Hello,

We fit out bottling halls for small breweries and juice makers, and we want a robotic carton case packer of our own to sell with the line. We expect to build 30 a year. Pieces and assembly should stay under about €30,000 per machine, without the control cabinet.

The bottles hold 1 litre, are 90 mm wide and 255 mm tall, and weigh 1.25 kg full. They have DIN 6099 crowns of 32.1 mm. They arrive in two touching rows on a line 915 mm above the floor. The cartons are FEFCO 0200 without flaps, 374 x 204 x 262 mm outside, of 4 mm board, and run at 700 mm. Each takes eight bottles, two by four. Please include the stretch of both lines that passes the machine.

Each stroke should fill three cartons with 24 bottles, 30 kg in all. We need 8 cartons a minute over two shifts. If the power or air fails, or someone hits the emergency stop, no bottle may drop and the load may not sink.

Our customers' halls are tight. The machine gets 3 m along the lines, 2.5 m across them, and 2.7 m under the ceiling. Operators clear fallen bottles from the aisle in front of the bottle line, so no column may stand there. Everything together must stay under 1,000 kg for our truck's tail lift. Supply is 400 V three-phase, 6 kW at most, and air at 0.6 MPa. Beer and juice splash around the bottles, at 5 to 40 °C. A fence surrounds the line.

We run an ordinary machine-building shop that cuts, bends, welds, turns, mills, grinds and paints. Outside suppliers do castings, forgings, mouldings, extrusions, gears, printing and plating.

Regards

## Design

**What one stroke has to do**

Eight cartons a minute, three at a time, leaves 22.5 s per stroke. Four touching bottles measure 360 mm, but a carton is 374 mm long, so bottles picked as one block cannot go straight into three cartons. The groups must part on the way. I stand the cartons 410 mm apart, which leaves 36 mm between them for a 20 mm stopper rod.

The lines run 640 mm apart, which leaves 340 mm between their frames. Bottles travel with their bases at 1,155 mm and end at 708 mm on the carton's floor, so the head must drop about 450 mm. I estimate 50 kg for the head and 35 kg for wrist and levelling parts. With 30 kg of bottles the arm carries 115 kg.

**An arm from behind the lines**

A gantry over both lines would be simple, but its front columns would stand in the aisle. I put a pedestal behind the carton line and reach over.

A pantograph suits this. Two parallel booms carry a forearm with 760 mm in front of the elbow and 190 mm behind it. The head moves five times as far as the front boom's foot and four times as far as the rear boom's, in the opposite sense. One level slide of 142 mm gives 710 mm of reach, and one upright slide of 130 mm gives 520 mm of lift. Each straight move needs one motor.

Turning the booms with gear reducers is the alternative. The wrist stands up to 1.16 m ahead of the boom's foot, so 115 kg asks 1.3 kN m before any acceleration. Two precision reducers of that size work against the price. Ball screws do the job with small motors.

**The two slides**

Both slides are built alike: a 25 x 10 ball screw, two size 25 rails with four carriages, a toothed belt from 24 to 36 teeth, and a 2 kW servo of 9.55 N m.

- Available force: 9.55 x 1.5 x 2π / 0.010 x 0.85 = 7.6 kN rated.
- Speed: 2,000 / 1.5 x 10 mm = 222 mm/s, or 0.89 m/s up and 1.1 m/s across at the head.
- Lift: 115 kg x 9.81 x 4 = 4.5 kN, and about 5.6 kN with the arm's own weight (estimated).
- Reach: the head's weight does not load this screw. Speeding 115 kg up at 3 m/s² takes 115 x 3 x 5 = 1.7 kN.

The frame's S235 plates are joined by screws instead of welds. Rail seats are ground with both sides clamped together. Once the frame is aligned, the dowel holes are reamed through both pieces. A welded frame would need its seats machined as one large piece.

**A load that must not sink**

The servo has a brake, but it acts through the belt. The lift screw therefore gets its own spring-applied brake of 16 N m. The load turns the screw back with 5,600 x 0.010 / 2π = 8.9 N m. The head stays up even with the belt off.

Rubber dampers stand beyond each end of travel. A pair takes 224 J. The loaded head at 1.11 m/s holds 71 J, and the rest is for arm and rotor. Going down, the weight adds 5,600 x 0.020 = 112 J over the stroke to the head's 45 J. Work out whether the other 67 J cover arm and rotor, or fit larger dampers.

**Pivots without play**

Play at the slides grows four to five times at the head, so each main hub runs on two 32008 tapered bearings. A spacer ground 0.04 mm short sets the preload. The 40 mm pins are 42CrMo4. The longest lever is at the front boom's foot. Even if an estimated 8 kN all came through the hub there, half of it would act 72 mm from the slide's bearing: 4,000 x 72 / 6,280 = 46 MPa.

Booms are S235 tube with welded forks, and the forearm is a welded box of laser-cut plate. Even if the forearm's two 6.35 mm sides carried everything at the elbow bore, 857 N m over 15.1 cm³ gives 57 MPa. Hubs and forks are bored after welding. Castings would need a pattern for each link, which 30 machines a year do not repay.

**Keeping bottles upright**

A motor at the wrist would add weight at the worst place. Two rods and a plate at the elbow form two parallelograms and keep the head level at no running cost. The head hangs 180 mm in front of the wrist pin. Even if all 115 kg hung there, that would be 115 x 9.81 x 0.18 = 203 N m. The top rod's shortest lever is 116 mm, so it carries at most 1.8 kN at rest.

The plate turns on a 25 mm journal on the elbow pin. With 2.9 kN on each bearing in running (estimated), its root sees 2,900 x (7.5 + 57.5) / 1,534 = 123 MPa. Left- and right-hand threads let a fitter level the head by turning a rod in place.

**A head that parts**

The middle group is fixed. Air cylinders push the outer groups 50 mm outward on two 30 mm shafts. Each outer group weighs about 22 kg loaded, and the shafts sag about 0.4 mm, their own weight included. Plates and profiles are aluminium, because every kilogram here costs four at the lift screw.

**Holding a crown**

A suction cup on the crown's flat top of about 26 mm gives 531 mm² x 0.05 MPa = 27 N against 12 N of bottle, and lets go when the vacuum fails. I use a rubber cuff that air squeezes round the crown. Over 6 mm of height, π x 32 x 6 x 0.25 MPa = 151 N, or 45 N of grip at a friction of 0.3.

Latching valves with check valves keep the cuffs closed through a stop or a loss of air. A 1.2 mm restrictor in each stem limits the leak from a torn cuff. The stems are sprung and yield 35 mm. A light beam along each row stops the lift when a stem is pushed up by 10 mm.

Bells and mouth rings are turned from acetal. At 720 a year each, threaded moulds are hard to justify. The cuffs are moulded in NBR.

**The two lines**

Both conveyors share sides, bed, chains and drive. An end stop and a gate hold the 24 bottles. Three stoppers and an infeed brake space the cartons. A funnel with plastic tongues dips into each carton and leads the bottles past the rim. The parts we make for the lines are stainless steel, HDPE and acetal, apart from the aluminium guide rails, because they get splashed. The arm works above the splashes and the pedestal stands behind them, so both are mainly painted mild steel, which serves the price.

**Leads, assembly and service**

The wrapped cable bundle follows the levelling rods to the wrist. The air hose follows the upright rod and then the forearm. The drive frame is built and aligned on the bench, then bolted to the pedestal. Sliders, booms, forearm, wrist, rods and head follow, and the housing closes from both sides. The shut-off valve takes a padlock. The belts are renewed yearly.

**Check against the brief**

- 24 bottles, 30 kg: met on paper, 5.6 kN needed against 7.6 kN rated.
- 8 cartons a minute: to be tested. Arm travel at full speed takes 2.7 s and refilling the bottle lanes 3.6 s, out of 22.5 s.
- Two shifts: life not shown. At 2,560 strokes in 16 hours, fatigue of the welds and the notched elbow journal, and the life of screws and bearings, must be worked out.
- Nothing drops or sinks: brakes and valves are sized for it; to be tested.
- Floor space: met, about 2.52 x 2.13 m of 3 x 2.5 m.
- Ceiling: met. The rear boom's top reaches 1,572 + 825 x cos 10° + 54 = 2,438 mm, under 2,700 mm.
- Aisle: met, no column in it.
- Mass: met by estimate. The first guess was 780 kg, but the pieces' volumes and catalogue weights add up to about 880 kg, so weigh the first one. The limit is 1,000 kg; ask the buyer whether the control cabinet, not in this sum, counts.
- Power: open. At rated output the motors add up to 4.74 kW, which leaves 1.26 kW for losses and controls, still to be summed. Both servos at peak force and full speed would give 2 x 19 x 0.222 = 8.4 kW, so cap the drives' peaks. Short peaks while speeding up are to be tested.
- Splash and temperature: materials chosen for it; to be tested.
- Price: not costed; add up quotes and shop hours against €30,000 before release. Two servos, cut plate instead of castings, and stainless steel mainly where it is wet serve it.

Weak spots I accept: funnel, lane plates and stopper posts are welded for this one bottle and carton, so another format needs new ones. Cartons with standing flaps will not work. Carried bottles clear the lane plates by only 18 mm. Not accepted yet: at the servos' peak force in the worst pose, the elbow plate's bearings see an estimated 7.2 kN against a static rating of 7.8 kN. Calculate that load properly, then limit the peak force or choose larger bearings. Reamed frame pieces stay together as sets, and a spare must be reamed on fitting.

design.py (build123d, millimetres) builds the pieces and their assembly, and ends with product, the parts list, where each made piece names the folder of its shop programs. Its other words: bodies: what moves as one, the first standing still; joins: how the copies of a body hold; joints: a tree, each at 0 in the pose drawn; stops: copies that meet at the end of a range; loops: pins that close a linkage; couples: gears, screws, belts and cables; springs: their two ends; cables: drawn only; order: each copy with the way it comes from, and how far; show: about six seconds of the product at work; stands: false if it is held, hung or bolted down; mounted: what a wall, door or bench holds; carries: the load of its use; yearly: how many are made in a year; spec: the ratings, loads, sizes and flows of such a product; drives: what moves each axis; tools: tool points with their payload; tolerances: datums, sizes and fits that matter, by piece. Part 1 of 6:

FILE: design.py
"""Two-axis servo case packer: a pantograph arm on two ball screws sets 24 bottles into three cartons."""
import math
from functools import cache

from build123d import *


# ---------------------------------------------------------------- stock and standards
T2, T3, T5, T6, T8, T10, T13, T16, T19, T25, T32 = 1.9, 3.04, 4.76, 6.35, 7.94, 9.53, 12.7, 15.88, 19.05, 25.4, 31.75
PITCH = {4: 0.7, 5: 0.8, 6: 1, 8: 1.25, 10: 1.5, 12: 1.75, 16: 2, 20: 1.5}
CLEAR = {4: 4.5, 5: 5.5, 6: 6.6, 8: 9, 10: 11, 12: 13.5, 14: 15.5, 16: 18}
G18, G18_PITCH = 9.728, 0.907  # pipe thread G1/8
LEAD_IN, SLIP = 0.5, 0.02
EDGE_BREAK = 0.3  # brushed onto the cut edges of sheets, plates and tubes that hands meet and that are too long to tumble
DOWEL_HOLE = {8: 7.98, 10: 9.98}  # a drive fit; fixed joints are screwed up first, then drilled and reamed through both pieces at once
FLAT19, FLAT25 = 18.6, 25  # ground or milled from plate of 19.05 and 25.4

# ---------------------------------------------------------------- the work: 1 l bottles of 1.25 kg, 2 x 4 to a flapless carton FEFCO 0200
BOTTLE_D, BOTTLE_H = 90, 255  # closed by a crown DIN 6099 of 32.1, or a 28 mm screw cap
CARTON_L, CARTON_W, CARTON_H, BOARD = 374, 204, 262, 4

# ---------------------------------------------------------------- pantograph; points are (y, z)
BOOM, TAIL, FOREARM = 660, 190, 760
FOOT = BOOM * TAIL / FOREARM  # keeps E, A and W in line: W = 5 A - 4 E
LEAN, DIP = 32, 19
DOWN = LEAN - 90


def toward(p, length, angle):
    return p[0] + length * math.cos(math.radians(angle)), p[1] + length * math.sin(math.radians(angle))


def plus(p, q):
    return p[0] + q[0], p[1] + q[1]


A = (1248, 1585)  # foot of the front boom, on the reach slider
B = toward(A, -BOOM, DOWN)  # elbow
C = toward(B, TAIL, DIP)  # tail of the forearm
D = toward(A, TAIL, DIP)  # link pin
E = toward(D, FOOT, DOWN)  # foot of the rear boom, on the lift slider
W = toward(B, -FOREARM, DIP)  # wrist
TOP_ARM, BACK_ARM = (-171, 100), (150, 40)  # short sides of the two levelling parallelograms
APEX = plus(W, TOP_ARM)
REACH, LIFT = (-22, 120), (-35, 95)  # slider travel: 710 and 520 at the head

# ---------------------------------------------------------------- pivots and links
PIN, CAP_D, CAP_T, END_GAP = 40, 48, 6, 1.5
HUB_D, HUB_HALF, HUB_BORE, CONE_AT, CONE_W = 88.9, 46, 68, 16, 19  # tapered roller bearings 32008
TIGHT, CLIP_T, CLIP_GROOVE, CLIP_PLAY = 0.04, {68: 2.5, 52: 2}, 3, 0.15  # seats P7; circlips DIN 472
PRELOAD, FORK_PLAY = 0.04, 0.1  # the spacer is ground this much shorter than its cups lie apart; the pin's bolt draws the fork onto the rings
CONE_Z, CENTRING = CONE_AT - PRELOAD / 2, 0.8  # with this much play, a collar or a lip keeps each loose spacer in line for its pin
CONE_SPACER_D, BACKING, BACKING_LIP, BACKING_BORE = 48, 7, 3, 61  # the spacer lifts out through a seated cup
CLIP_AT = CONE_AT - BACKING
SEAL_D, SEAL_AT, CHEEK_EDGE = 50, 37, 1.5
FORK_IN = 47.5
FORK_OUT = FORK_IN + T32
FACING, FACING_R, FACED, FACED_BELOW = 1, 9.525, 40, 30  # each fork is milled inside after welding, over the rings' way from its tip to its last pin
BOOM_W, BOOM_H, BOOM_WALL, CROTCH = 120.65, 107.95, 4.76, 38.1
HORN, THROAT, THROAT_R, THROAT_HALF = 19.05, 10, 9.525, 46
CHEEK, TAIL_CHEEK, FOOT_CHEEK = 165, 195, 195 + FOOT
BRAKE_WAY, BRAKE_WAY_DEPTH = (235, 325), 7  # inside the rear fork, for the holding brake, while the reach slider runs into its buffers
FRONT_TUBE, REAR_TUBE = BOOM - 2 * (CHEEK + CROTCH), BOOM + FOOT - TAIL_CHEEK - FOOT_CHEEK - 2 * CROTCH
ARM_HALF, ARM_R, ARM_PEAK = 42, 54, 70
TAIL_TIP = toward((TAIL, 0), ARM_R, 90 - DIP)
ARM_BACK = [TAIL_TIP, (ARM_PEAK, TAIL_TIP[1] + (TAIL_TIP[0] - ARM_PEAK) * math.tan(math.radians(DIP))), (-110, 93), (-480, ARM_R), (-FOREARM, ARM_R)]
TROUGH_HOLES = [(-530, 0), (-700, 0)]
WEB_AT, WEB_H = 17, 70
WRIST_IN, WRIST_FRONT, WRIST_BASE, WRIST_R = 74, -66, 200, 42
WRIST_OUT = WRIST_IN + T16
WRIST_BOLTS = [(x, y) for x in (-48, 48) for y in (-82, 70)]
WRIST_DOWELS, DOWEL_SLOT, DOWEL_TRAVEL = [(0, -82), (0, 70)], 10.05, (-3, 3)  # a round hole and a slot take any head's dowels
SOCKET_HOLES, SOCKET_AT, SOCKET_Z = [(-18, 0), (18, 0)], (-5, 1860), 55
KNOB_AT, CLAMP_HOLES, CHEEK_SCREW = (50, 1870), [(-30, 1775), (70, 1790)], (-54, 1817)
ROD_D, ROD_PIN, BALL_W, WASHER, ROD_END, ROD_GAP = 28.575, 20, 25, 3, 78, 52  # rod ends M20 x 1.5
STUD_FLATS, STUD_HEAD, TOMMY, TOMMY_AT = 27, 10, 8, 60
APEX_BODY, APEX_PROUD, APEX_FLATS, APEX_FLAT_W, APEX_FLAT_AT = 28, 1, 24, 19.05, -125  # the flats lie just inside the near cheek
TOP_ROD_X = WRIST_OUT + 2 * WASHER + BALL_W / 2
PLATE_X = TOP_ROD_X + BALL_W / 2 + WASHER
BACK_ROD_X = PLATE_X + T16 + WASHER + BALL_W / 2
SLIDE_HALF = BACK_ROD_X + BALL_W / 2 + WASHER
JOURNAL, JOURNAL_X, PLATE_HUB_D, PLATE_HUB_L = 25, 100, 69.85, 65  # both levelling rods pull between the hub's two bearings
PLATE_BORE, PLATE_SEAT, FOOT_BORE, FOOT_W, FOOT_WAY = 52, 17.5, 80, 18, 72  # bearings 6205 and 6208
APEX_D, APEX_T, BUNDLE, HOSE, TIES = 52, 8, 16, 10, ((250, 430), (160, 450))
ON_ROD, BY_ROD = ((ROD_D + d) / 2 + 0.5 for d in (BUNDLE, HOSE))

# ---------------------------------------------------------------- screw drives: v across, u along, w above the rail seat
PIVOT_W, SCREW_W, CARRIAGE_H = 144, -20, 40
SLIDE_TOP = CARRIAGE_H + FLAT19
RAIL_V, RAIL_U, RAIL_L = 135, -188, 400  # one rail is clocked along its ground side, the other follows the slide
RAIL_HOLES = [RAIL_U + 20 + 60 * i for i in range(7)]
CARRIAGES = [(v, u) for v in (-RAIL_V, RAIL_V) for u in (-100, 20)]
CARRIAGE_HOLES = [(v, u) for v in (-17.5, 17.5) for u in (-17.5, 17.5)]
SLIDE_U = (-143, 65)
BLOCK_X, BLOCK_R, BLOCK_SCREWS, BLOCK_DOWELS = 82, 55, (-20, 20), (-43, 43)
BLOCK_OUT = BLOCK_X + T25
FOOT_FLOAT, COVER_HOLES = 1, [toward((0, 0), 47.5, a) for a in (45, 135, 225, 315)]  # the far 6208 floats this much each way; shims locate the near one
FOOT_HALF = BLOCK_OUT - FOOT_FLOAT
FOOT_RING = FOOT_HALF - FOOT_W - FORK_OUT
PIVOT_SCREWS, PIVOT_DOWELS = ([(s * (BLOCK_X + T25 / 2), u) for s in (-1, 1) for u in row] for row in (BLOCK_SCREWS, BLOCK_DOWELS))
NUT_U, NUT_FLANGE, NUT_D, NUT_HALF = -46, 12, 40, 88
SHOE_U, SHOE_W = NUT_U + FLAT25 / 2, CARRIAGE_H - FLAT19
SHOE_BOLTS, SHOE_DOWELS = [(v, u) for v in (-56, 56) for u in (-28, 28)], [(-73, -28), (73, 28)]
NUT_HOLES = [toward((0, 0), 25.5, a) for a in (-45, 0, 45, 135, 180, 225)]  # ball nut DIN 69051, 25 x 10
THRUST_D, THRUST_W, THRUST_HOLES = 68, 28, [toward((0, 0), 26.5, a) for a in (45, 135, 225, 315)]  # ZKLF2068: 26 kN dynamic, 47 kN static
THRUST_SEAT, THRUST_WAY, LOCK_NUT_W = 3, 36, 10
SUPPORT_BORE, SUPPORT_HOLES, TAIL_SLOT = 57, [toward((0, 0), 35, a) for a in (45, 135, 225, 315)], 28  # FF20
SUPPORT_FLANGE, SUPPORT_SPIGOT = 11, 9
HOLDING_D, HOLDING_L, HOLDING_HOLES = 103, 46, [toward((0, 0), 45, a) for a in (90, 210, 330)]  # the lift screw's own brake: 16 N m against 9 from the load
HOLDING_Z, HOLDING_KEY, DISC_D, ENCODER_D, ENCODER_L = T32 + SUPPORT_FLANGE + T10, 11, 78, 58, 22
FLOAT = 0.5  # the nut is tightened with the slide at the thrust bearing, the tail support with the slide at the tail
MOTOR_FLANGE, MOTOR_PILOT, MOTOR_HOLES = 130, 110, [toward((0, 0), 72.5, a) for a in (45, 135, 225, 315)]
BELT_CENTRES, BELT_W, PULLEY_W, PULLEY_OUT = 159.3, 20, 28, 55  # HTD 560-8M-20
KEY_AT, PULLEY_CAP, END_THREAD = PULLEY_W / 2 - PULLEY_OUT, 4, 16  # the lift's pulleys hang on caps that are screwed to their shafts
MOTOR_TEETH, SCREW_TEETH, LEAD = 24, 36, 10
BELT_TAKE_UP, JACK_AT, JACK_Z, JACK_L = (-8, 2), 72, T19 / 2, 35
HOLD_DOWNS = [(s * v, w) for s in (-1, 1) for v, w in ((80, -28), (95, 215))]
BUFFER_V, BUFFER_L, BUFFER_POST, BUFFER_GAP = 64, 43, 27, 5  # a pair takes 224 J in its stroke of 20, and the nut is still 9 clear of the tail support
TAIL_POST, TAIL_BUFFER, TAIL_LOW = 11, 16, 60  # 12 kN on each buffer bends the bridge behind a tail plate's bore with 135 MPa
STOP_GAP, TAIL_GAP = (post + BUFFER_L + BUFFER_GAP for post in (BUFFER_POST, TAIL_POST))
SWITCH_W, SWITCH_GAP, SWITCH_TRIP, SWITCH_OUT = -46, 2, 2, 14  # the nut block's flank passes each switch, which trips 2 beyond the range
FRAME_IN, FRAME_OUT, POST = RAIL_V - FLAT25 / 2, RAIL_V + FLAT25 / 2, 65
DRIVE_U = (NUT_U + REACH[0] - STOP_GAP, -377)
TAIL_U = (NUT_U + FLAT25 + REACH[1] + TAIL_GAP, NUT_U + FLAT25 + LIFT[1] + TAIL_GAP)
STOP_U = NUT_U + LIFT[0] - TAIL_GAP
TABLE_Z, POST_Y = A[1] - PIVOT_W, E[0] + PIVOT_W


def on_axis(k, u, w):
    """A point (y, z) of the reach axis, 0, or the lift axis, 1."""
    return (POST_Y - w, E[1] + u) if k else (A[0] + u, TABLE_Z + w)


# the frame has no weld: five cross plates with milled ends are screwed between its ground sides, and dowelled in place
DRIVE_JOINT, TAIL_JOINT = {"dowels": (0, 190), "screws": (30, 160)}, {"dowels": (6, 36), "screws": (21,)}
CROSS_PLATES = [(0, DRIVE_U[0] - T16 / 2, -1, DRIVE_JOINT), (1, DRIVE_U[1] - T16 / 2, 1, DRIVE_JOINT), (0, TAIL_U[0] + T32 / 2, -1, TAIL_JOINT),
                (1, TAIL_U[1] + T32 / 2, -1, TAIL_JOINT), (1, STOP_U - T32 / 2, -1, TAIL_JOINT)]
FRAME_DOWELS, FRAME_SCREWS = ([on_axis(k, u, SCREW_W + way * w) for k, u, way, joint in CROSS_PLATES for w in joint[kind]] for kind in ("dowels", "screws"))
SWITCHES = [on_axis(k, NUT_U + u, SWITCH_W) for k, (low, high) in enumerate((REACH, LIFT)) for u in (low - SWITCH_TRIP, FLAT25 + high + SWITCH_TRIP)]
FOOT_SCREWS, PLATE_STEP = (1200, 1440, 1680), -15  # the plates step in to pass the carriages
DRIVE_STEP, TAIL_STEP = 100, 44  # half widths above that step: the rear boom's fork passes on either side of a tail plate's middle

# ---------------------------------------------------------------- pedestal and housing
PEDESTAL, FLOOR_PLATE, FLOOR_Y = 1017, 700, 1400  # height and floor plate
COLUMN_X, COLUMN_FRONT, COLUMN_BACK, COLUMN_CHAMFER = 230, 1210, 1642, 90
COLUMN_H = PEDESTAL - T25 - T16
GUSSET_Y = (1340, 1590)
BASE_FRONT = 1150
BASE_BOLTS = [(x, y) for x in (-170, 170) for y in (1260, 1420, 1590)]
CABLE_WAY = (0, 1385, 180, 290)  # centre and size, through the top plate and the frame's base
PANEL_HOLES = [(x, z) for x in (-110, 110) for z in (-70, 70)]
PANEL_SOCKETS = [(x, z) for x in (-60, 0, 60) for z in (-28, 28)]
SERVICE_Z, SERVICE_HOLES, SERVICE_FOOT = 300, (-50, 50), 4  # the robot's air service unit, above the panel's middle
MODULE, MODULE_H, SERVICE_PORT = 40, 50, (56, -24, 30)  # its two G1/4 modules, side by side
FRAME_Z, BASE_TOP, SIDE_SEAT, SOCKET_HOLE = PEDESTAL + FLAT19, PEDESTAL + T19, 32, 32.4
FLOW_AT, DUMP_HOLES, DUMP_PORT = (-55, 1185), (-37, 37), (14, -34, 24)  # the robot's flow switch and the conveyors' dump valves
EARTH_AT, BOSS_AT, BOSS_L, STAR_T, LUG_T, LUG_L = (40, 1200), (185, 1100), 12, 0.7, 0.8, 20
CLEAT_AT, CLEAT_ANGLE, CLEAT_SCREW, CLEAT_WAYS = (1444, 1232), 69, 18, {BUNDLE: -18, HOSE: -40}
SKIN_FRONT, SKIN_BACK, SKIN_X, SKIN_BULGE = 1042, 1748, 244, 338  # inner faces
SKIN_LOW, SKIN_HIP, SKIN_CHEST, SKIN_SHOULDER, SKIN_TOP = 1050, 1225, 1490, 1685, 1843
SKIN_CHIN, SKIN_BROW, SKIN_NAPE, SKIN_HEEL, SKIN_FOOT_X = 1122, 1301, 1598, 1678, 254
SIDE_FRONT, SIDE_NAPE, SIDE_BACK = 1136, 1465, 1533
OPENING, NOTCH, NOTCH_Z = {-1: 106, 1: 183}, {-1: 106, 1: 122}, 1445  # wider on the far side, for the upright rod
SKIN_R, SEAM, PARTING = 3, 0.1, 0.8  # the halves meet down the middle
BACK_BREAK = 0.2  # one back serves both halves, so either face may lie at the weld's root: its edges are broken less
SPACER = SKIN_BACK - POST_Y - POST
BACK_SCREWS_Z, CHIN_SCREW, STAY_AT = (1150, 1690), 20, (1200, 1400)
CHIN_ANGLE = math.degrees(math.atan2(SKIN_HIP - SKIN_LOW, SKIN_FRONT - SKIN_CHIN))
CHIN_HOLE = toward((SKIN_CHIN, SKIN_LOW), CHIN_SCREW, CHIN_ANGLE)
CHIN_SEAT = toward(CHIN_HOLE, SPACER, CHIN_ANGLE - 90)

# ---------------------------------------------------------------- head
HEAD_TOP, HEAD_X, HEAD_Y, PROFILE, SLOT_LIP = 1770, 540, 145, 40, 4.3
HEAD_IN, BEAM_Z, BEAM_Y = HEAD_X - T10, HEAD_TOP - PROFILE / 2, HEAD_Y - PROFILE / 2
STRIP_HOLES = [48 * i for i in range(-2, 3)]
BRACKET_HOLE, BRACKET_T = 22, 6
DECK_X, DECK_TOP = 150, HEAD_TOP - PROFILE
DECK_Z, WRIST_Z = DECK_TOP - T19, DECK_TOP + T19
SHAFT_D, SHAFT_Y, SHAFT_Z = 30, 68, 1611
FLANGE_HOLES = [(y, z) for y in (-16, 16) for z in (-27, 27)]
BUSH_H, BUSH_HOLES = 59.5, [(x, y) for x in (-55, 55) for y in (-29, 29)]  # ball-bush block SC30LUU
CARRIAGE_TOP, CARRIAGE_X, CARRIAGE_Y = SHAFT_Z - 30, 102, 107
CARRIAGE_Z, VALVE_Z = CARRIAGE_TOP - T10, CARRIAGE_TOP + BUSH_H
BLOCK_HOLES = [(x, y + s * SHAFT_Y) for x, y in BUSH_HOLES for s in (-1, 1)]
WEB_X, WEB_Y = 55, 39
CYLINDER_Z, CYLINDER_HOLES = 1672, [(x, y) for x in (-16.25, 16.25) for y in (-16.25, 16.25)]  # ISO 15552, bore 32
CYLINDER_BOSS, REAR_BOSS, PISTON_WASHER = 30, 4, 2  # the rear boss centres the cylinder in its web; the rod is clamped where it stands in the lug's wide hole
LUG_X, VALVES_X, VALVE_HOLES = 118, (-30, 88), (-88, 22)
TERMINAL_AT, TERMINAL_HOLES = (-10, -76), (-108, 108)
COIL_LOOP_Z = HEAD_TOP + 15  # the valves' leads arch this high, and keep their slack with the groups spread
GRIP_PITCH, SPREAD = BOTTLE_D, 50
GROUP = 4 * GRIP_PITCH
GROUPS = (-GROUP, 0, GROUP)
GRIPPERS = [((i - 1.5) * GRIP_PITCH, s * GRIP_PITCH / 2) for i in range(4) for s in (-1, 1)]
HANGERS = [(x, y) for x in (-GRIP_PITCH, GRIP_PITCH) for y in (-48, 48)]
MANIFOLD_HOLES, MANIFOLD_PORTS = (-68, 68), (-45, -15, 15, 45)
MOUTH, GRIP_PLATE, YIELD = 1240, 181, 35  # heights in a gripper count from its mouth
GRIP_TOP = GRIP_PLATE + T10
HANGER_L = CARRIAGE_Z - MOUTH - GRIP_TOP
CUFF_SEAT, CUP_SEAM, CUFF_ROOF, NECK, COLLAR, SPRING_TOP, NUT_H, STEM_D = 18, 43, 47, 80, 117, 173, 15, 20
CUP_D, SEAM_D, CUP_LINES, CUP_THREAD, CUP_CORE = 51, 49.5, (13, 23, 33), 45, 43.4
MOUTH_THROAT, CUFF_BORE, BELL_BORE, BEAD_D, BEAD_H = 35, 34, 38, 40.8, 2  # the slack cuff clears a crown; its bead hooks behind the bell's nose
AIR_HOLE, STEM_BORE, BUSH_SEAT, SPRING_D, SPRING_WIRE = 62, 90, 25, 33, 2
NECK_FLATS, NECK_FLAT_L = 30, 30
STEM_THREAD, NUT_FLATS, NUT_RIM, LOCK_Z = 16, 36, 5, 9.5  # the nut is tightened to 10 N m on 82 mm2 of shoulder, and locked by a set screw
RESTRICTOR = 1.2  # a torn cuff loses 40 l/min: the supply, which no stop cuts, keeps the others gripping, and the flow switch ends the run after that cycle
CUFF_T, CUFF_GAP, SPIGOT_D, CUFF_WASHER, SEAL_DEPTH = 3, 2.5, 12, 2, 1.55  # the cuff is squeezed 17%, the O-ring 22%
SPIGOT = CUFF_ROOF - CUFF_GAP
CROWN = SPIGOT - CUFF_WASHER - 4.4  # the bottle's top meets the screw's head
JAM_AT, JAM_HOLES, JAM_BEAM = [(168, -29), (168, 29)], (-7, 7), NUT_H + 10  # a beam along each row sees any stem that is pushed up by 10

# ---------------------------------------------------------------- conveyors; z counts from the top of the chain
BOTTLE_Y, BOTTLE_Z = -80, 915
CARTON_X, CARTON_Y, CARTON_Z = 400, 560, 700
SIDE_Y, SIDE_ENDS, SIDE_LOW, SIDE_FLANGE = 150, (-785, 1273), -182, 30
SLAT_PITCH, SLAT_W, SLAT_T, WHEEL_R, LANE = 38.1, 82.5, 4, 70, GRIP_PITCH / 2
HINGE_W, HINGE_H, TRACK_W, TRACK_H = 42, 9.5, 44.5, 10  # slat chain 820-K325 and its track
SIDE_TOP, BED_KEEL = -SLAT_T - T13, SIDE_Y - SIDE_FLANGE - 2
DRIVE_X = -690
IDLER_X = DRIVE_X + 49 * SLAT_PITCH
BED_ENDS, BED_HOLES = (-625, 1110), [(x, y) for x in (250, -580, 1080) for y in (-133, 133)]
ROD_BAR, RETURN_RODS, BEARERS, IDLER_TAKE_UP = 19.05, (-300, 200, 700), (-400, 675), 8
BEARER_Z = -SLAT_T - T19 - ROD_BAR / 2  # the bed lies on its bearers and on the upper cross bars
CROSS_BARS = [(x, z) for z in (BEARER_Z, -115) for x in (-82, 160, 890, 1050)] + [(160, -74)]
HINGE_R = WHEEL_R - SLAT_T - HINGE_H
DEAD_X, DEAD_TOP, DEAD_HOLES = IDLER_X + 28, 0.5, [(x, y) for x in (1219, 1259) for y in (-133, 133)]  # dead plate at the infeed
LEG, LEGS_X, FOOT_H, TIE_Z = 50.8, (-380, 528, 1128), 50, 220
LEG_Y = SIDE_Y - LEG / 2
AXLE, AXLE_ENDS, BEARING_BOLTS, INSERT_SCREW = 25.4, (-218, 190), (-49.5, 49.5), 33  # flange bearings UCFL205-16
KEYWAYS = [(-LANE - 11, 36), (LANE - 11, 36), (-201, 22)]
GEAR_AT = (156, -208)  # gearmotor from the drive shaft: 70 links of 08B
GEAR_HOLES, CHAIN_TAKE_UP = [(x, z) for x in (-55, 55) for z in (-55, 55)], (-2, 6)
BIG_TEETH, SMALL_TEETH, CHAIN_PITCH, CHAIN_Y = 38, 19, 12.7, -212
POWER_AT, SIGNAL_AT, BOND_AT, AIR_AT, DUMP_AT = ((x, -85) for x in (495, 385, 660, 90, -10))  # on the plain side; 400 V and 24 V have a box each
FEED_H, FEED_WELL, FEED_HOLES, FEED_GLANDS = 60, 40, (-35, 35), (-36, -18, 0, 18, 36)
GUARD_R, GUARD_Y, GUARD_W = (108, 92), -240, 58
GUARD_STUDS = [(GEAR_AT[0] * f, GEAR_AT[1] * f) for f in (0.45, 0.6)]
GUIDE_Y, GUIDE_ENDS, GUIDE_Z, POSTS_X, POST_LOW = BOTTLE_D + 3, (-514, 1270), (45, 124), (-355, 250, 1225), -137
GUIDE_SCREW = -495
DUCTS = [(311, -125), (761, -172)]
BOX_AT, BOX_HOLES, GLANDS, END_GLANDS = (470, -78), (-50, 50), (-45, -15, 15, 45), (-30, 0, 30)
ISLAND_VALVES = [27 * k for k in range(-2, 3)]
BRIDGE_Z, BRIDGE_ENDS, BRIDGE_POSTS, BRIDGE_BARS, BRIDGE_BAR = 285, (555, 1255), (680, 1105), (581, 1105), 38.1
POST_W, POST_TIES, TOP_TIE, POST_SCREWS = 25.4, (4, 142), 251, (81, 104)
BEAM_SLOT, BEAM_TRAVEL = 116, 22
POST_LEADS = [(-4, -20, 8), (-2, -13.5, 4), (-2, -9, 4), (-11.5, -19, 6), (-8, -13, 6)]  # three cables and two hoses (x, y, d) up the first post's flank
PLATE_EDGE, PICK_END = 222, 6 * BOTTLE_D  # the bottles are carried out 18 over the lane plates, whose arms stand beyond the last pair
GATE_X, GATE_Z, GATE, GATE_SPACER = BRIDGE_BARS[0] + BRIDGE_BAR / 2, 316, 40, 44  # a cushion for each lane comes down on the crowns of the 14th pair
CUSHION_D, CUSHION_H, CUSHION_STUD, PAD_HOLES = 40, 20, 15, (-20, 20)  # each gives 4 under its 240 N, and bottles differ by 3.2 at most
GUIDED_HOLES, TOOL_HOLES = [(y, z) for y in (-24, 24) for z in (20, 50)], (-40, 40)  # compact guided cylinder, bore 32
STOP_X, STOP_Z, STOP_RODS, UPRIGHT_X, SHELF_Z, RELIEF = -PICK_END, 120, (-88, 88), -677, 68, 25
STOP_HOLES = [(y, z) for y in (-23.25, 23.25) for z in (-23.25, 23.25)]  # ISO 15552, bore 50
THROTTLES, REGULATOR_AT, REGULATOR_HOLES = [(4, 34), (-76, 34), (84, 34)], (18, -60), (-42, 42)
CARTON_GUIDE_Y, CARTON_GUIDE_Z, CARTON_POSTS, CARTON_GUIDE_END = CARTON_W / 2 + 1.5, (94, 217), (-560, 730), -770
CARTON_RAIL_H, CARTON_ROD_D, RAIL_TIPS, ROD_TIP = 44.45, 14.287, (1140, 1225), 960  # the near rail runs on to the sensor's post
SPLAY, SPLAY_R, RAIL_SPLAY, ROD_SPLAY = 15, 60, 70, 40  # the infeed ends are bent outward, and centre a carton that comes 19 off the middle
FUNNEL_X, FUNNEL_Z, FUNNEL_BAR, FUNNEL, FUNNEL_LIFTS = 637, 370, 25.4, 40, (-560, 560)
FUNNEL_Y, FUNNEL_LOW, FUNNEL_STUDS = SIDE_Y + T10 + 24, 322, (-150, 150)
STATIONS = [k * (GROUP + SPREAD) for k in (-1, 0, 1)]  # where the three cartons stand
TONGUE_Y, TONGUE_Z, TONGUE_L, TONGUE_TILT, TONGUE_HOLES = BOTTLE_D + 1.5, CARTON_H + FUNNEL - 12, 56, 10, (-120, 120)
END_X, END_TILT, END_T, END_HALF, END_HOLES = CARTON_L / 2 - BOARD - 10, 20, 1, 88, (-55, 55)  # the end tongues find a carton that stands 9 off its place
FUNNEL_HALF, PLUG_T, FUNNEL_END_HOLES = FUNNEL_Y + 30, 4, (-50, 0, 50)
CORNER_L, CORNER_HOLES = 50, (-15, 15)
CORNER_X = FUNNEL_X - (FUNNEL_BAR + CORNER_L) / 2
FUNNEL_PIN_X, FUNNEL_PIN_L, SOCKET_TOP = 421, 330, 12
STOPPER_Z, STOPPER_ROD, STOPPER_STROKE, STATION_EYE = 150, 20, 30, 47  # a sensor beside each stopper sees its carton
BRAKE_AT, BRAKE_STROKE, BRAKE_BODY, BRAKE_SQUEEZE = (1110, 45), 20, 70, 2  # the infeed brake holds each carton until the one before is 90 ahead
BRAKE_TIP = SIDE_Y + T6 - CARTON_W / 2 + BRAKE_SQUEEZE - CUSHION_H
TOOL_T, GUIDED_BODY, SPREAD_BODY, STOP_BODY, STOPPER_BODY = 14, 100, 144, 165, 80
LIFT_Z = FUNNEL_Z - FUNNEL - TOOL_T
ROD_PORT, CAP_PORT, CHECK_SIDE, CHECK_TOP = (20, -24, -15), (-20, -24, 15 - GUIDED_BODY), (0, -20, 13), 36  # a check valve keeps the air under each funnel piston
BUTTON_X, BUTTON_Z, SENSOR_X, SENSOR_Z, SENSOR_TOP, POST_WALL = -400, 485, 1247, 150, 245, 3
SENSOR_NOSE, SENSOR_TAIL, SENSOR_POST_SCREWS = 20, 36, (138, 211)
TOWER_AT, TOWER_Z, POST_TOP, POLE, POLE_HOLE = (-1149, -5), 1014, 840, 22.225, 60
TOWER_BODY, TOWER_SEAM, LENS = 165, 83, 41


# ---------------------------------------------------------------- features
BELOW, ABOVE = (Align.CENTER, Align.CENTER, Align.MAX), (Align.CENTER, Align.CENTER, Align.MIN)
X, Y, Z = Vector(1, 0, 0), Vector(0, 1, 0), Vector(0, 0, 1)


def outline(*corners):
    """A sketch through corners (x, y), or (x, y, radius) where they are round."""
    with BuildSketch() as sketch:
        Polygon(*[c[:2] for c in corners], align=None)
        for x, y, radius in (c for c in corners if len(c) > 2):
            fillet(sketch.vertices().sort_by_distance((x, y, 0))[0], radius)
    return sketch.sketch


def rectangle(x0, y0, x1, y1, radius=0):
    return outline(*[(x, y, radius) if radius else (x, y) for x, y in ((x0, y0), (x1, y0), (x1, y1), (x0, y1))])


def wrapped(*circles):
    """The outline that a band makes round circles (x, y, radius), taken counter-clockwise."""
    ways = [math.degrees(math.atan2(b[1] - a[1], b[0] - a[0]) - math.acos((a[2] - b[2]) / math.dist(a[:2], b[:2]))) for a, b in zip(circles, circles[1:] + circles[:1])]
    with BuildSketch() as sketch:
        with BuildLine():
            for k, (here, onward) in enumerate(zip(circles, circles[1:] + circles[:1])):
                turn = (ways[k] - ways[k - 1]) % 360
                ThreePointArc(*[toward(here, here[2], ways[k - 1] + turn * f) for f in (0, 0.5, 1)])
                Line(toward(here, here[2], ways[k]), toward(onward, onward[2], ways[k]))
        make_face()
    return sketch.sketch


def half_section(*corners):
    """The section of a turned piece through corners (diameter, z), or (diameter, z, chamfer)."""
    points = []
    for before, here, after in zip(corners[-1:] + corners[:-1], corners, corners[1:] + corners[:1]):
        p = Vector(here[0] / 2, here[1])
        points += [p + (Vector(q[0] / 2, q[1]) - p).normalized() * here[2] for q in (before, after)] if len(here) > 2 else [p]
    return Plane.XZ * outline(*[(p.X, p.Y) for p in points])


def bent(thickness, radius, *corners):
    """The section of a bent sheet: it lies to the left of the line through the corners."""
    points = [Vector(c) for c in corners]
    lefts = [Z.cross(b - a).normalized() for a, b in zip(points, points[1:])]
    near, far = [], []
    for p, before, after in zip(points, lefts[:1] + lefts, lefts + lefts[-1:]):
        q, turn = p + (before + after) * (thickness / (1 + before.dot(after))), before.cross(after).Z
        radii = [(), ()] if abs(turn) < 1e-9 else [(radius + thickness,), (radius,)][:: 1 if turn > 0 else -1]
        near.append((p.X, p.Y, *radii[0]))
        far.append((q.X, q.Y, *radii[1]))
    return outline(*near, *far[::-1])


def folded(facets, folds, inside):
    """Panels and bends of a folded shell. Facets are inner faces; folds are pairs of them; other edges are open seams."""
    facets = [[Vector(p) for p in f] for f in facets]
    normals = [(f[1] - f[0]).cross(f[2] - f[1]).normalized() for f in facets]
    normals = [n if n.dot(f[0] - Vector(inside)) > 0 else -n for n, f in zip(normals, facets)]
    panels, hinges = [], {}
    for k, (facet, normal) in enumerate(zip(facets, normals)):
        way = 1 if sum((a.cross(b) for a, b in zip(facet, facet[1:] + facet[:1])), Vector()).dot(normal) > 0 else -1
        edges = []
        for a, b in zip(facet, facet[1:] + facet[:1]):
            mate = [i + j - k for i, j in folds if k in (i, j) and sum((p - a).cross(b - a).length < 1e-3
                for p in facets[i + j - k]) > 1 and (a in facets[i + j - k] or b in facets[i + j - k])]
            setback = SKIN_R * math.tan(math.radians(normal.get_angle(normals[mate[0]])) / 2) if mate else SEAM
            edges.append((normal.cross(b - a).normalized() * way, setback, mate))
        corners = []
        for p, (m, s, _), (n, t, _) in zip(facet, edges[-1:] + edges[:-1], edges):
            cos = m.dot(n)
            corners.append(p + (m * (s - t * cos) + n * (t - s * cos)) / (1 - cos * cos))
        hinges.update({(k, e[2][0]): (a, b) for e, a, b in zip(edges, corners, corners[1:] + corners[:1]) if e[2]})
        panels.append(Solid.extrude(Face(Wire.make_polygon(corners)), normal * T2))
    for i, j in folds:
        along, start = normals[i].cross(normals[j]).normalized(), hinges[i, j][0]
        first, last = sorted((p - start).dot(along) for p in hinges[i, j] + hinges[j, i])[1:3]
        a, b = start + along * (first + T2), start + along * (last - T2)
        end = Face(Wire.make_polygon([a, b, b + normals[i] * T2, a + normals[i] * T2]))
        panels.append(Solid.revolve(end, normals[i].get_angle(normals[j]), Axis(a - normals[i] * SKIN_R, along)))
    return panels


def face_at(origin, normal, x_dir=None):
    return Plane(origin, x_dir=x_dir or (Y if abs(Vector(normal).X) > 0.9 else X), z_dir=normal)


def top(z):
    return Plane.XY.offset(z)


def holes(d, points=((0, 0),), on=Plane.XY, depth=None):
    """Through holes, or blind ones that go down from a plane."""
    with Locations(on), Locations(*points):
        Cylinder(d / 2, depth, align=BELOW, mode=Mode.SUBTRACT) if depth else Hole(d / 2)


def tapped(d, points, on, depth, pitch=None):
    """Blind threads, drilled three pitches deeper than they are tapped."""
    pitch = pitch or PITCH[d]
    holes(d, points, on, depth)
    holes(round(d - pitch + 0.001, 1), points, on, depth + 3 * pitch)


def countersunk(d, points, on):
    with Locations(on), Locations(*points):
        CounterSinkHole(CLEAR[d] / 2, 1.12 * d + 0.1, counter_sink_angle=90)


def bores(d, points, on, depth=None):
    """Bored seats with a lead-in."""
    holes(d, points, on, depth)
    with Locations(on), Locations(*points):
        Cone(d / 2, d / 2 + LEAD_IN, LEAD_IN, align=BELOW, mode=Mode.SUBTRACT)


def dowel_holes(d, points, on, depth):
    """Blind and reamed, with the drill's point below."""
    holes(d, points, on, depth)
    with Locations(on.offset(-depth)), Locations(*points):
        Cone(0, d / 2, 0.3 * d, align=BELOW, mode=Mode.SUBTRACT)


def slots(d, points, travel, angle, depth):
    """Through slots that let a screw move from travel[0] to travel[1] along an angle."""
    with BuildSketch() as sketch, Locations(*[toward(p, sum(travel) / 2, angle) for p in points]):
        SlotCenterToCenter(travel[1] - travel[0], d, rotation=angle)
    extrude(sketch.sketch, depth, mode=Mode.SUBTRACT)


def block(x0, y0, z0, x1, y1, z1, mode=Mode.ADD):
    with Locations(((x0 + x1) / 2, (y0 + y1) / 2, (z0 + z1) / 2)):
        Box(abs(x1 - x0), abs(y1 - y0), abs(z1 - z0), mode=mode)


def pegs(d, length, points=((0, 0),), on=Plane.XY):
    with Locations(on), Locations(*points):
        Cylinder(d / 2, length, align=ABOVE)


def break_edges(part, thickness, size, roots=()):
    """Chamfers the cut edges of a sheet or plate on both its faces, but not the bends' small reliefs or the roots of welds. A size of 0 leaves it as cut."""
    if size:
        cuts = [f for f in part.faces().filter_by(GeomType.PLANE) if 2 * f.area < thickness * sum(e.length for e in f.edges())]
        edges = [e for f in cuts for e in f.edges() if e.length > 5 and abs(e.length - thickness) > 0.01]
        chamfer([e for e in edges if all(root.distance_to(e @ 0.5) > thickness / 2 for root in roots)], size)


def hexagon(across, z=0):
    with BuildSketch(top(z)) as sketch:
        RegularPolygon(across / 2, 6, major_radius=False)
    return sketch.sketch


def shifted(points, by):
    return [plus(p, by) for p in points]


def on_x(values, y=0):
    return [(x, y) for x in values]


def on_y(values, x=0):
    return [(x, y) for y in values]


def flats(across, low, high, count=2):
    """Spanner flats on a piece that is turned about z; the first one faces +x."""
    with Locations((0, 0, (low + high) / 2)), PolarLocations(across, count):
        Box(across, 2 * across, high - low, mode=Mode.SUBTRACT)


def ring(outer, bore, length, stock=0):
    """A ring that is ground keeps some stock on both faces until then."""
    edge, low, high = LEAD_IN + stock, -stock, length + stock
    with BuildPart() as part:
        revolve(half_section((bore, low, edge), (outer, low, edge), (outer, high, edge), (bore, high, edge)))
    return part.part


def collared_ring(outer, bore, length, seat, collar):
    """A spacer about z = 0, with a collar that centres it in its seat."""
    half = [(bore, length / 2, LEAD_IN), (outer, length / 2, LEAD_IN), (outer, collar / 2), (seat - CENTRING, collar / 2, LEAD_IN)]
    with BuildPart() as part:
        revolve(half_section(*[(c[0], -c[1], *c[2:]) for c in half], *half[::-1]))
    return part.part


def round_tube(d, wall, length):
    with BuildPart() as part:
        pegs(d, length)
        holes(d - 2 * wall)
    return part.part


def box_tube(w, h, wall, length, edge=0):
    """Welded tube along z, from 0; where an end stays open, its sawn edges are broken."""
    with BuildPart() as part:
        with BuildSketch():
            RectangleRounded(w, h, 1.5 * wall)
            RectangleRounded(w - 2 * wall, h - 2 * wall, 0.5 * wall, mode=Mode.SUBTRACT)
        extrude(amount=length)
        if edge:
            chamfer(part.edges().filter_by(Plane.XY), edge)
    return part.part


# ---------------------------------------------------------------- pedestal
def make_floor_plate(edge=EDGE_BREAK):
    with BuildPart() as part:
        with BuildSketch():
            RectangleRounded(FLOOR_PLATE, FLOOR_PLATE, 30)
            with Locations((0, 30)):
                RectangleRounded(380, 340, 60, mode=Mode.SUBTRACT)
            with GridLocations(310, 310, 3, 3):
                Circle(CLEAR[16] / 2, mode=Mode.SUBTRACT)  # eight M16 floor anchors
        extrude(amount=T16)
        if edge:
            chamfer(part.edges().filter_by(Plane.XY), edge)
    return part.part


def make_column_half():
    with BuildPart() as part:
        corners = [(0, COLUMN_FRONT), (COLUMN_X - COLUMN_CHAMFER, COLUMN_FRONT), (COLUMN_X, COLUMN_FRONT + COLUMN_CHAMFER), (COLUMN_X, COLUMN_BACK), (0, COLUMN_BACK)]
        extrude(bent(T5, 6, *corners), COLUMN_H / 2, both=True)
        back = face_at((0, COLUMN_BACK, 0), Y)
        extrude(back * rectangle(-92, -58, 92, 58, 8), -T5, mode=Mode.SUBTRACT)  # window for the sockets
        holes(6, PANEL_HOLES, back, T5)
        holes(6, [(x, z) for x in SERVICE_HOLES for z in (-SERVICE_Z, SERVICE_Z)], back, T5)  # either end of a half may be its top
    return part.part


def make_gusset():
    with BuildPart() as part:
        extrude(outline((10, 0), (105, 0), (105, 15), (15, 220), (0, 220), (0, 10)), T10)
    return part.part


def cable_way():
    x, y, w, h = CABLE_WAY
    return rectangle(x - w / 2, y - h / 2, x + w / 2, y + h / 2, 40)


def make_top_plate(edge=EDGE_BREAK):
    half, back = COLUMN_X + 12, COLUMN_BACK + 8
    with BuildPart() as part:
        extrude(outline((-150, BASE_FRONT), (150, BASE_FRONT), (half, 1270), (half, back, 6), (-half, back, 6), (-half, 1270)), T25)
        extrude(cable_way(), T25, mode=Mode.SUBTRACT)
        break_edges(part, T25, edge)
        holes(12, BASE_BOLTS)
    return part.part


def make_socket_panel():
    with BuildPart() as part:
        extrude(rectangle(-125, -85, 125, 85, 8), T3)
        holes(CLEAR[6], PANEL_HOLES)
        holes(SOCKET_HOLE, PANEL_SOCKETS)
    return part.part


# ---------------------------------------------------------------- drive frame and sliders
def make_frame_base(edge=EDGE_BREAK):
    with BuildPart() as part:
        extrude(rectangle(-190, BASE_FRONT, 190, POST_Y + POST, 12), T19)
        extrude(cable_way(), T19, mode=Mode.SUBTRACT)
        break_edges(part, T19, edge)
        for x in (-RAIL_V, RAIL_V):  # a milled seat for each side
            block(x - SIDE_SEAT / 2, BASE_FRONT, FLAT19, x + SIDE_SEAT / 2, POST_Y + POST, T19, Mode.SUBTRACT)
        holes(CLEAR[12], BASE_BOLTS)
        holes(6, [EARTH_AT, *shifted(on_x(DUMP_HOLES), FLOW_AT)])
        holes(22, [(0, POST_Y - SCREW_W)])  # the way to the screw of the lift pulley's cap
        countersunk(10, [(x, -y) for x in (-RAIL_V, RAIL_V) for y in FOOT_SCREWS], face_at((0, 0, 0), -Z))
    return part.part


def make_frame_side():
    front, back, knee, middle = A[0] + RAIL_U, POST_Y + POST, E[1] + RAIL_U, FLAT25 / 2
    lean = math.tan(math.radians(CHIN_ANGLE))
    chin = [(CHIN_SEAT[0] + (FRAME_Z - CHIN_SEAT[1]) / lean, FRAME_Z), (front, CHIN_SEAT[1] + (front - CHIN_SEAT[0]) * lean)]
    with BuildPart() as part:
        extrude(outline(*chin, (front, TABLE_Z), (front + RAIL_L, TABLE_Z), (front + RAIL_L, knee - 62, 20), (POST_Y - 40, knee - 62, 20), (POST_Y + 2, knee - 20, 15),
                        (POST_Y + 2, knee), (POST_Y, knee), (POST_Y, knee + RAIL_L), (back, knee + RAIL_L), (back, FRAME_Z)), FLAT25)
        extrude(rectangle(1140, 1130, 1425, 1360, 35), FLAT25, mode=Mode.SUBTRACT)  # the reach servo comes out here, the lift servo by the notch behind the rail
        holes(CLEAR[6], [STAY_AT, toward(CLEAT_AT, CLEAT_SCREW, CLEAT_ANGLE - 90)])
        holes(CLEAR[10], FRAME_SCREWS)
        holes(DOWEL_HOLE[8], FRAME_DOWELS)
        holes(12, SWITCHES)
        for u in RAIL_HOLES:
            tapped(6, [(0, 0)], face_at((*on_axis(0, u, 0), middle), Y), 15)
            tapped(6, [(0, 0)], face_at((*on_axis(1, u, 0), middle), -X), 15)
        for z in BACK_SCREWS_Z:
            tapped(6, [(0, 0)], face_at((back, z, middle), X), 17)
        tapped(6, [(0, 0)], Plane((*CHIN_SEAT, middle), x_dir=Z, z_dir=toward((0, 0), 1, CHIN_ANGLE + 90)), 17)
        tapped(10, on_x(FOOT_SCREWS), face_at((0, FRAME_Z, middle), -Y), 25)
    return part.part


def cross_plate(thickness, step, top_edge, low_edge, buffers, joint):
    """It stands between the frame's sides, with the screw at its origin and a buffer on either hand."""
    half = [(step, top_edge), (step, PLATE_STEP), (FRAME_IN, PLATE_STEP), (FRAME_IN, low_edge)]
    with BuildPart() as part:
        extrude(outline(*half, *[(-x, y) for x, y in half[::-1]]), thickness)
        holes(12, on_x((-BUFFER_V, BUFFER_V), buffers))
        for way in (X, -X):
            end = face_at(way * FRAME_IN + Z * thickness / 2, way)
            dowel_holes(DOWEL_HOLE[8], on_x(joint["dowels"]), end, 19)
            tapped(10, on_x(joint["screws"]), end, 24)
    return part.part


def make_drive_plate():
    with BuildPart() as part:
        add(cross_plate(T16, DRIVE_STEP, -45, BELT_CENTRES + 75, 0, DRIVE_JOINT))
        bores(THRUST_D + SLIP, [(0, 0)], top(T16), THRUST_SEAT)
        holes(THRUST_WAY)
        holes(6, THRUST_HOLES)
        slots(MOTOR_PILOT + 0.5, [(0, BELT_CENTRES)], BELT_TAKE_UP, 90, T16)
        slots(CLEAR[8], shifted(MOTOR_HOLES, (0, BELT_CENTRES)), BELT_TAKE_UP, 90, T16)
        holes(CLEAR[8], HOLD_DOWNS)  # they hold the plate on the mill
    return part.part


def make_jack_lug():
    with BuildPart() as part:
        block(-T25 / 2, 0, 0, T25 / 2, T13, T19)
        holes(8, [(0, JACK_Z)], Plane.XZ)
    return part.part


def make_tail_plate():
    with BuildPart() as part:
        add(cross_plate(T32, TAIL_STEP, -42, TAIL_LOW, TAIL_BUFFER, TAIL_JOINT))
        bores(SUPPORT_BORE + FLOAT, [(0, 0)], top(T32))
        tapped(6, SUPPORT_HOLES, top(T32), 18)
        extrude(rectangle(-TAIL_SLOT / 2, -45, TAIL_SLOT / 2, 0), T32, mode=Mode.SUBTRACT)  # the screw drops in here
    return part.part


def make_buffer_post():
    return ring(38.1, CLEAR[12], BUFFER_POST)


def make_tail_post():
    return ring(38.1, CLEAR[12], TAIL_POST)


def make_brake_flange():
    """Lies on the lift screw's tail support and carries the holding brake, which is centred on its disc before it is tightened."""
    with BuildPart() as part:
        pegs(HOLDING_D + 2, T10)
        holes(36)
        countersunk(6, SUPPORT_HOLES, top(T10))
        holes(5, HOLDING_HOLES)
    return part.part


def make_pulley_cap():
    return ring(31.75, CLEAR[6], PULLEY_CAP)

def make_slide_plate(edge=EDGE_BREAK):
    with BuildPart() as part:
        extrude(rectangle(-SLIDE_HALF, SLIDE_U[0], SLIDE_HALF, SLIDE_U[1]), FLAT19)
        break_edges(part, FLAT19, edge)
        holes(CLEAR[6], [plus(c, h) for c in CARRIAGES for h in CARRIAGE_HOLES])
        holes(CLEAR[10], shifted(SHOE_BOLTS, (0, SHOE_U)))
        holes(DOWEL_HOLE[10], shifted(SHOE_DOWELS, (0, SHOE_U)))
        countersunk(10, PIVOT_SCREWS, face_at((0, 0, 0), -Z))
        holes(DOWEL_HOLE[8], PIVOT_DOWELS)
    return part.part


def make_nut_block():
    with BuildPart() as part:
        extrude(rectangle(-NUT_HALF, -40, NUT_HALF, SHOE_W - SCREW_W), FLAT25)
        bores(NUT_D + FLOAT, [(0, 0)], top(FLAT25))
        holes(6, NUT_HOLES)
    return part.part


def make_nut_shoe():
    with BuildPart() as part:
        extrude(rectangle(-NUT_HALF, -43, NUT_HALF, 43, 6), FLAT19)
        holes(10, SHOE_BOLTS)
        holes(DOWEL_HOLE[10], SHOE_DOWELS)
    return part.part


def make_pivot_block():
    low = SLIDE_TOP - PIVOT_W
    with BuildPart() as part:
        with BuildSketch():
            Circle(BLOCK_R)
            add(rectangle(-BLOCK_R, low, BLOCK_R, 0))
        extrude(amount=T25)
        holes(FOOT_WAY)
        bores(FOOT_BORE + SLIP, [(0, 0)], top(T25), FOOT_W + 2 * FOOT_FLOAT)  # H7
        tapped(5, COVER_HOLES, top(T25), 14)
        foot = face_at((0, low, T25 / 2), -Y)
        tapped(10, on_x(BLOCK_SCREWS), foot, 25)
        dowel_holes(DOWEL_HOLE[8], on_x(BLOCK_DOWELS), foot, 18)
    return part.part


def make_bearing_cover():
    with BuildPart() as part:
        pegs(2 * BLOCK_R, T5)
        holes(FOOT_WAY)
        countersunk(5, COVER_HOLES, top(T5))  # flush, to leave the way to the carriages' screws
    return part.part


def make_rod_bracket():
    low = CARRIAGE_H - PIVOT_W
    with BuildPart() as part:
        with BuildSketch():
            add(wrapped((-40, low + 16, 16), (45, low + 16, 16), (*BACK_ARM, 26)))
        extrude(amount=T16)
        holes(ROD_PIN, [BACK_ARM])
    return part.part


def make_lug_web():
    foot = PIVOT_W - SLIDE_TOP
    with BuildPart() as part:
        with BuildSketch():
            add(outline((0, -WEB_H / 2 + 8), (foot, -55), (foot, 55), (0, WEB_H / 2 - 8)))
            Circle(HUB_D / 2, mode=Mode.SUBTRACT)
        extrude(amount=T13)
    return part.part


# ---------------------------------------------------------------- housing: two welded halves that meet down the middle
def skin(hand):
    """Corners of one half of the housing."""
    rise = (SKIN_BROW - SKIN_FRONT) / (SKIN_TOP - SKIN_CHEST)
    lean = (SIDE_BACK - SIDE_NAPE) / (SKIN_SHOULDER - SKIN_HIP)
    taper = (SKIN_NAPE - SIDE_NAPE + lean * (SKIN_TOP - SKIN_SHOULDER)) / (SKIN_BULGE - SKIN_X)
    corners = {
        "side hip": (SKIN_BULGE, SIDE_FRONT, SKIN_HIP), "side chest": (SKIN_BULGE, SIDE_FRONT, SKIN_CHEST),
        "side brow": (SKIN_BULGE, SIDE_FRONT + rise * (SKIN_SHOULDER - SKIN_CHEST), SKIN_SHOULDER),
        "side nape": (SKIN_BULGE, SIDE_NAPE, SKIN_SHOULDER), "side back": (SKIN_BULGE, SIDE_BACK, SKIN_HIP),
        "hip": (SKIN_X, SKIN_FRONT, SKIN_HIP), "chest": (SKIN_X, SKIN_FRONT, SKIN_CHEST),
        "brow": (SKIN_X, SKIN_BROW, SKIN_TOP), "nape": (SKIN_X, SKIN_NAPE, SKIN_TOP),
        "chin": (SKIN_FOOT_X, SKIN_CHIN, SKIN_LOW), "heel": (SKIN_FOOT_X, SKIN_HEEL, SKIN_LOW),
        "back top": (SKIN_X - (SKIN_BACK - SKIN_NAPE) / taper, SKIN_BACK, SKIN_TOP),
        "back hip": (SKIN_BULGE - (SKIN_BACK - SIDE_BACK) / taper, SKIN_BACK, SKIN_HIP),
        "back low": (SKIN_FOOT_X - (SKIN_BACK - SKIN_HEEL) / taper, SKIN_BACK, SKIN_LOW),
        "mid chin": (PARTING / 2, SKIN_CHIN, SKIN_LOW), "mid hip": (PARTING / 2, SKIN_FRONT, SKIN_HIP), "mid notch": (PARTING / 2, SKIN_FRONT, NOTCH_Z),
        "notch low": (NOTCH[hand], SKIN_FRONT, NOTCH_Z), "notch top": (NOTCH[hand], SKIN_FRONT, SKIN_CHEST),
        "open chest": (OPENING[hand], SKIN_FRONT, SKIN_CHEST), "open brow": (OPENING[hand], SKIN_BROW, SKIN_TOP),
        "open back": (OPENING[hand], min(SKIN_BACK, SKIN_NAPE + (SKIN_X - OPENING[hand]) * taper), SKIN_TOP)}
    return {name: (hand * x, y, z) for name, (x, y, z) in corners.items()}


def shell(hand, facets, folds):
    """Facets by the names of their corners."""
    corners = skin(hand)
    return folded([[corners[name] for name in facet.split(", ")] for facet in facets], folds, (0, SKIN_BROW, SKIN_HIP))


def seam_roots(hand):
    """The lines inside one half where its welded facets meet."""
    corners = skin(hand)
    seams = ["chin, hip, chest, brow, nape, back top, back hip, back low", "side chest, chest", "side brow, brow", "side nape, nape", "side back, heel", "side hip, chin"]
    return [Wire.make_polygon([corners[name] for name in seam.split(", ")], close=False) for seam in seams]


def housing_cap(hand, edge):
    facets = ["side hip, side chest, side brow, side nape, side back", "side hip, side chest, chest, hip", "side chest, side brow, brow, chest",
              "side brow, side nape, nape, brow", "side nape, side back, back hip, back top, nape", "side back, side hip, chin, heel",
              "side hip, hip, chin", "side back, back hip, back low, heel"]
    with BuildPart() as part:
        add(shell(hand, facets, [(0, 1), (0, 2), (0, 3), (0, 4), (0, 5), (1, 6), (4, 7)]))
        break_edges(part, T2, edge, seam_roots(hand))
        if hand > 0:
            holes(CLEAR[6], [STAY_AT], Plane.YZ.offset(SKIN_BULGE))
    return part.part


def make_near_cap(edge=EDGE_BREAK):
    return housing_cap(-1, edge)


def make_far_cap(edge=EDGE_BREAK):
    return housing_cap(1, edge)


def housing_face(hand, roof, edge):
    """Chin, front, brow and roof of one half."""
    facets = ["mid chin, chin, hip, mid hip", "mid hip, hip, chest, notch top, notch low, mid notch", "open chest, chest, brow, open brow", roof]
    with BuildPart() as part:
        add(shell(hand, facets, [(0, 1), (1, 2), (2, 3)]))
        break_edges(part, T2, edge, seam_roots(hand))
        holes(CLEAR[6], [(hand * RAIL_V, 0)], face_at((0, *CHIN_HOLE), (0, *toward((0, 0), 1, CHIN_ANGLE - 90))), T3)
    return part.part


def make_housing_front(edge=EDGE_BREAK):
    return housing_face(-1, "open brow, brow, nape, back top, open back", edge)


def make_housing_brow(edge=EDGE_BREAK):
    return housing_face(1, "open brow, brow, nape, open back", edge)


def make_housing_stay():
    return spacer_bar(15.875, SKIN_BULGE - FRAME_OUT, 6, 16)


def make_housing_back(edge=BACK_BREAK):
    corners = skin(1)
    with BuildPart() as part:
        seam = [corners[name][::2] for name in ("back low", "back hip", "back top")]
        extrude(outline(*shifted([(0, SKIN_LOW), *seam, (0, SKIN_TOP)], (SEAM, 0))), T2)
        break_edges(part, T2, edge)
        holes(CLEAR[6], on_y(BACK_SCREWS_Z, RAIL_V))
    return part.part


def make_earth_boss():
    with BuildPart() as part:
        pegs(15.875, BOSS_L)
        holes(6)
    return part.part


def make_housing_spacer():
    return ring(15.875, CLEAR[6], SPACER)


# ---------------------------------------------------------------- booms, forearm and link
def facing(tip, end, low):
    """What the side of an end mill takes off a fork's inner face, z = 0: along x from its tip to the run-out, above y = low."""
    air = -2 * FACING_R
    extrude(Plane.XZ.offset(-low) * outline((tip, air), (end, air), (end, FACING, FACING_R), (tip, FACING)), 2 * BOOM_H, dir=Y, mode=Mode.SUBTRACT)


def cheek(length, pins):
    with BuildPart() as part:
        with BuildSketch():
            Circle(BOOM_H / 2)
            add(rectangle(0, -BOOM_H / 2, length, BOOM_H / 2))
        extrude(amount=T32)
        chamfer([e for e in part.edges().filter_by(Plane.XY) if e.center().X < length - 1], CHEEK_EDGE)
        facing(-BOOM_H, pins[-1] + FACED, -FACED_BELOW)
        for face in (top(T32), face_at((0, 0, FACING), -Z)):
            bores(PIN, on_x(pins), face)
    return part.part


def make_front_cheek():
    return cheek(CHEEK, [0])


def make_tail_cheek():
    return cheek(TAIL_CHEEK, [0])


def make_foot_cheek():
    with BuildPart() as part:
        add(cheek(FOOT_CHEEK, [0, FOOT]))
        block(BRAKE_WAY[0], -BOOM_H / 2, 0, BRAKE_WAY[1], BOOM_H / 2, BRAKE_WAY_DEPTH, Mode.SUBTRACT)
    return part.part


def make_crotch():
    with BuildPart() as part:
        half = [(CROTCH, BOOM_W / 2), (0, FORK_OUT), (0, FORK_IN), (-HORN, FORK_IN), (-HORN, THROAT_HALF), (THROAT - HORN, THROAT_HALF, THROAT_R)]
        extrude(Plane.XZ * outline(*half, *[(c[0], -c[1], *c[2:]) for c in half[::-1]]), BOOM_H / 2, both=True)
        holes(10, on=Plane.YZ)  # vent
    return part.part


def make_front_tube():
    return box_tube(BOOM_W, BOOM_H, BOOM_WALL, FRONT_TUBE)


def make_rear_tube():
    return box_tube(BOOM_W, BOOM_H, BOOM_WALL, REAR_TUBE)


def make_forearm_side(edge=EDGE_BREAK):
    centres = on_x((-FOREARM, 0, TAIL))
    with BuildPart() as part:
        with BuildSketch():
            add(outline((-FOREARM, -ARM_R), (TAIL, -ARM_R), (TAIL, 0), ARM_BACK[0], *[(*p, 8 + T5) for p in ARM_BACK[1:3]], (*ARM_BACK[3], 8), ARM_BACK[4]))
            with Locations(centres[0], centres[2]):
                Circle(ARM_R)
        extrude(amount=T6)
        break_edges(part, T6, edge)
        holes(HUB_D + 0.2, centres)
    return part.part


def make_forearm_top():
    with BuildPart() as part:
        extrude(bent(T5, 8, *ARM_BACK), ARM_HALF - T6, both=True)
        holes(6, TROUGH_HOLES, face_at((0, ARM_R, 0), Y), T5)
    return part.part
